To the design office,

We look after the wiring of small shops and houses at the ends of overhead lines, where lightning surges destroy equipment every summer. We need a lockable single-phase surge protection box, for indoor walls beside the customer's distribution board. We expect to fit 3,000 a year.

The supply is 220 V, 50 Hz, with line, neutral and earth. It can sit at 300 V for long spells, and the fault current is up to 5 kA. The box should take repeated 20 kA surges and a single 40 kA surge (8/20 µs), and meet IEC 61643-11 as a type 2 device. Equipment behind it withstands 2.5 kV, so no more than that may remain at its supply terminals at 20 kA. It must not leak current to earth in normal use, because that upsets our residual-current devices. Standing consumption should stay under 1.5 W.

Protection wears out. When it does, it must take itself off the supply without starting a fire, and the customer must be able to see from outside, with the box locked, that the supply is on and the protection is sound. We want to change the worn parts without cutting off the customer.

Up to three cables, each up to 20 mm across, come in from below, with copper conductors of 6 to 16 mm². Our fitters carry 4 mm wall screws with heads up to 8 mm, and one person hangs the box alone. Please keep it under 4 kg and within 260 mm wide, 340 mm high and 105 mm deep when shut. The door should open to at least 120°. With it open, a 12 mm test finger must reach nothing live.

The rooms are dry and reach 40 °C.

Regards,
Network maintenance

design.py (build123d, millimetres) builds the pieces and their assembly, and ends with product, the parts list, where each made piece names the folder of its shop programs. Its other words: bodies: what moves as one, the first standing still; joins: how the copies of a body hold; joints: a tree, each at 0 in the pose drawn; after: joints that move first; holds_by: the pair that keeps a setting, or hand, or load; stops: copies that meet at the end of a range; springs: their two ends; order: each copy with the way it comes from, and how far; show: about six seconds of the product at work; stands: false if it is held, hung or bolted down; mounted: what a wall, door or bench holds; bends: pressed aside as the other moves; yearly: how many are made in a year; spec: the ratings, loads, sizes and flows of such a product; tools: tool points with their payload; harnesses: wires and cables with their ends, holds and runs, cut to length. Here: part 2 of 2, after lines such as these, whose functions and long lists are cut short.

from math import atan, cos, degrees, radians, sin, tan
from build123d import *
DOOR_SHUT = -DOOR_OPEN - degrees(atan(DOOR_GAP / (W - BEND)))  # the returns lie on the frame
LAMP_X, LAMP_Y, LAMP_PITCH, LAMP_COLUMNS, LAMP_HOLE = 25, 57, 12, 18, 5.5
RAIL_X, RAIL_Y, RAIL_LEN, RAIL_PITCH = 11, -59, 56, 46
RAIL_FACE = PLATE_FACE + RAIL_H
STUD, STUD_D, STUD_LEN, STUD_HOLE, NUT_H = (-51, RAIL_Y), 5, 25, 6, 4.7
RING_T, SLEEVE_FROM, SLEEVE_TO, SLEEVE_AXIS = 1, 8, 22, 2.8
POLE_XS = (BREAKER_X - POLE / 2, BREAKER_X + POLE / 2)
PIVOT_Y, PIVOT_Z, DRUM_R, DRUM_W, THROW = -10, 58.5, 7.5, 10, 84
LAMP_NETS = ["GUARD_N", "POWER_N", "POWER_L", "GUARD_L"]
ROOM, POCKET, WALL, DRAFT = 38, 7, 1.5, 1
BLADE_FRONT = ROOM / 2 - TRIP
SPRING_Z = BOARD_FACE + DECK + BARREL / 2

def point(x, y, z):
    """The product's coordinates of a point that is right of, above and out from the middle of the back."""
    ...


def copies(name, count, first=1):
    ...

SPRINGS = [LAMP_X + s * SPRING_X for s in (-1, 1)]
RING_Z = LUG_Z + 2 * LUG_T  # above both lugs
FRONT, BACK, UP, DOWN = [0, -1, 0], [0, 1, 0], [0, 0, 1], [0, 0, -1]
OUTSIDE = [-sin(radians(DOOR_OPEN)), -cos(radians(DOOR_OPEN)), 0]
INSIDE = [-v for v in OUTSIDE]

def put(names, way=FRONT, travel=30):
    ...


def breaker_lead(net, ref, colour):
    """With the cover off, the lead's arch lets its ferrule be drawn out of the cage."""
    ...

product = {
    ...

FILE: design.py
    "springs": [{"copy": f"Slider spring-{n}", "from": ["cabinet", point(x, LAMP_Y - ROOM / 2, SPRING_Z)],
                 "to": ["slider", point(x, LAMP_Y + BLADE_FRONT - WALL, SPRING_Z)]} for n, x in enumerate(SPRINGS, 1)],
    "harnesses": [
        breaker_lead("N", "J1", "blue"),
        breaker_lead("L", "J2", "red"),
        {"name": "Earth lead", "after": "Pillar screw-1",
         "ends": {"stud": {"on": "Earth stud-1", "drawn": "Terminal sleeve-1", "by": "ring M5", "out": UP, "after": "Ring terminal-1",
                           "at": point(STUD[0], STUD[1] + SLEEVE_TO, RING_Z + SLEEVE_AXIS)},
                  "board": {"board": "Main board-1", "ref": "J3", "out": FRONT}},
         "runs": [["stud", 74, "board"]],
         "wires": [["PE", "stud.1", "board.1", "6 mm2 green-yellow flex"]]},
        {"name": "Lamp wires", "after": "Lamp board-1",
         "ends": {"main": {"board": "Main board-1", "ref": "J4", "out": FRONT},
                  "lamps": {"board": "Lamp board-1", "ref": "J1", "out": BACK}},
         "runs": [["main", 85, "lamps"]],
         "wires": [[net, f"main.{n}", f"lamps.{n}", f"0.5 mm2 {colour} 600 V", 0.003] for n, (net, colour) in
                   enumerate(zip(LAMP_NETS, ("white", "blue", "red", "orange")), 1)]},
    ],
    "order": [
        {"put": ["Body-1"]},
        put(copies("Plate standoff", 4), FRONT, 100),
        put("Earth stud-1", BACK),
        {"put": copies("Clinch nut", 4), "path": [[0, 10, 0], [30, 0, 0], [0, -40, 0]]},
        put("Floor-1", DOWN),
        put("Roof-1", UP),
        put(copies("Grommet", 3), DOWN),
        put("Stud washer-1"),
        put("Stud nut-1"),
        {"group": "chassis", "steps": [
            {"put": ["Mounting plate-1"]},
            put(copies("Board standoff", 4), BACK),
            put(["Insulating sheet-1", "Serial label-1", "Rail-1"]),
            put(copies("Rail screw", 2)),
            put(["Breaker-1", "Breaker handle-1", *copies("Breaker terminal", 4)], [1, 0, 0], 100),
            {"group": "module", "steps": [
                {"put": ["Main board-1"]},
                put(["Varistor-1", "Gas tube-1"]),
                put("Holder-1"),
                put("Solder preform-1"),
                {"group": "slider", "steps": [{"put": ["Slider-1"]}, put(copies("Slider spring", 2), DOWN, 50)]},
                put("@slider"),  # the soldering jig keeps it cocked until the strip's joints have set
                put("Contact strip-1"),
                put("Holder lid-1"),
                put(copies("Holder screw", 2), BACK),
                put(copies("Pillar", 2)),
                put("Lamp board-1"),
                put(copies("Pillar screw", 2))]},
            put("@module", FRONT, 90),
            put(copies("Board screw", 4), FRONT, 90)]},
        put("@chassis", FRONT, 100),
        put(copies("Plate screw", 2) + ["Toothed washer-1"], FRONT, 100),
        put("Earth nut-1"),
        put("Earth lug-1"),
        put("Earth lug-2"),
        put(["Ring terminal-1", "Terminal sleeve-1"]),  # it comes crimped on the earth lead
        put("Earth washer-1"),
        put("Earth nut-2"),
        {"group": "cover", "steps": [{"put": ["Cover-1"]}, put(copies("Edge grommet", 3), BACK, 50)]},
        put("@cover", FRONT, 100),
        put(copies("Cover washer", 2), FRONT, 100),
        put(copies("Cover screw", 2) + copies("Upper screw", 2), FRONT, 100),
        {"group": "door", "steps": [
            {"put": ["Door-1"]},
            *[put([f"Door leaf-{n}", f"Frame leaf-{n}", f"Hinge pin-{n}"], INSIDE) for n in (1, 2)],
            put("Overlay-1", OUTSIDE),
            put(["Warning label-1", "Rating label-1", "Inspection card-1"], INSIDE),
            put(["Lock barrel-1", "Lock plug-1"], OUTSIDE),
            put("Lock nut-1", INSIDE),
            put("Cam-1", INSIDE),
            put("Cam washer-1", INSIDE),
            put("Cam lock washer-1", INSIDE),
            put("Cam screw-1", INSIDE)]},
        put("@door", FRONT, 40),
        put(copies("Hinge screw", 4)),
    ],
    "show": [
        {"move": {"breaker": THROW}, "seconds": 0.7},
        {"light": True, "seconds": 1},
        {"move": {"door": DOOR_SHUT}, "seconds": 1.6},
        {"move": {"lock": 90}, "seconds": 0.6},
        {"move": {"lock": 0}, "seconds": 0.6},
        {"move": {"door": 0}, "seconds": 1.6},
    ],
    "stands": False,
    "mounted": ["Body-1"],
    # Amps and ka are the breaker's. The box carries no load: it takes surges of 20 kA nominal and 40 kA at most, 8/20 us
    "spec": {"volts": 220, "amps": 32, "hz": 50, "ka": 6, "watts": 0.7, "watts_lost": 0.7, "cooling": "AN", "ip": 20, "grams": 3400,
             "mates": [["Rail-1", "DIN rail"], ["Breaker-1", "DIN foot", point(POLE_XS[0], RAIL_Y, RAIL_FACE), FRONT],
                       ["Earth stud-1", "stud M5"], ["Earth lug-1", "lug M5"], ["Earth lug-2", "lug M5"]],
             # The cover comes off first, and the ferrules are drawn out of the upper cages
             "swap": {"pull": FRONT, "grip": "Breaker-1", "release": "rail catch", "live": False, "tools": True}},
}
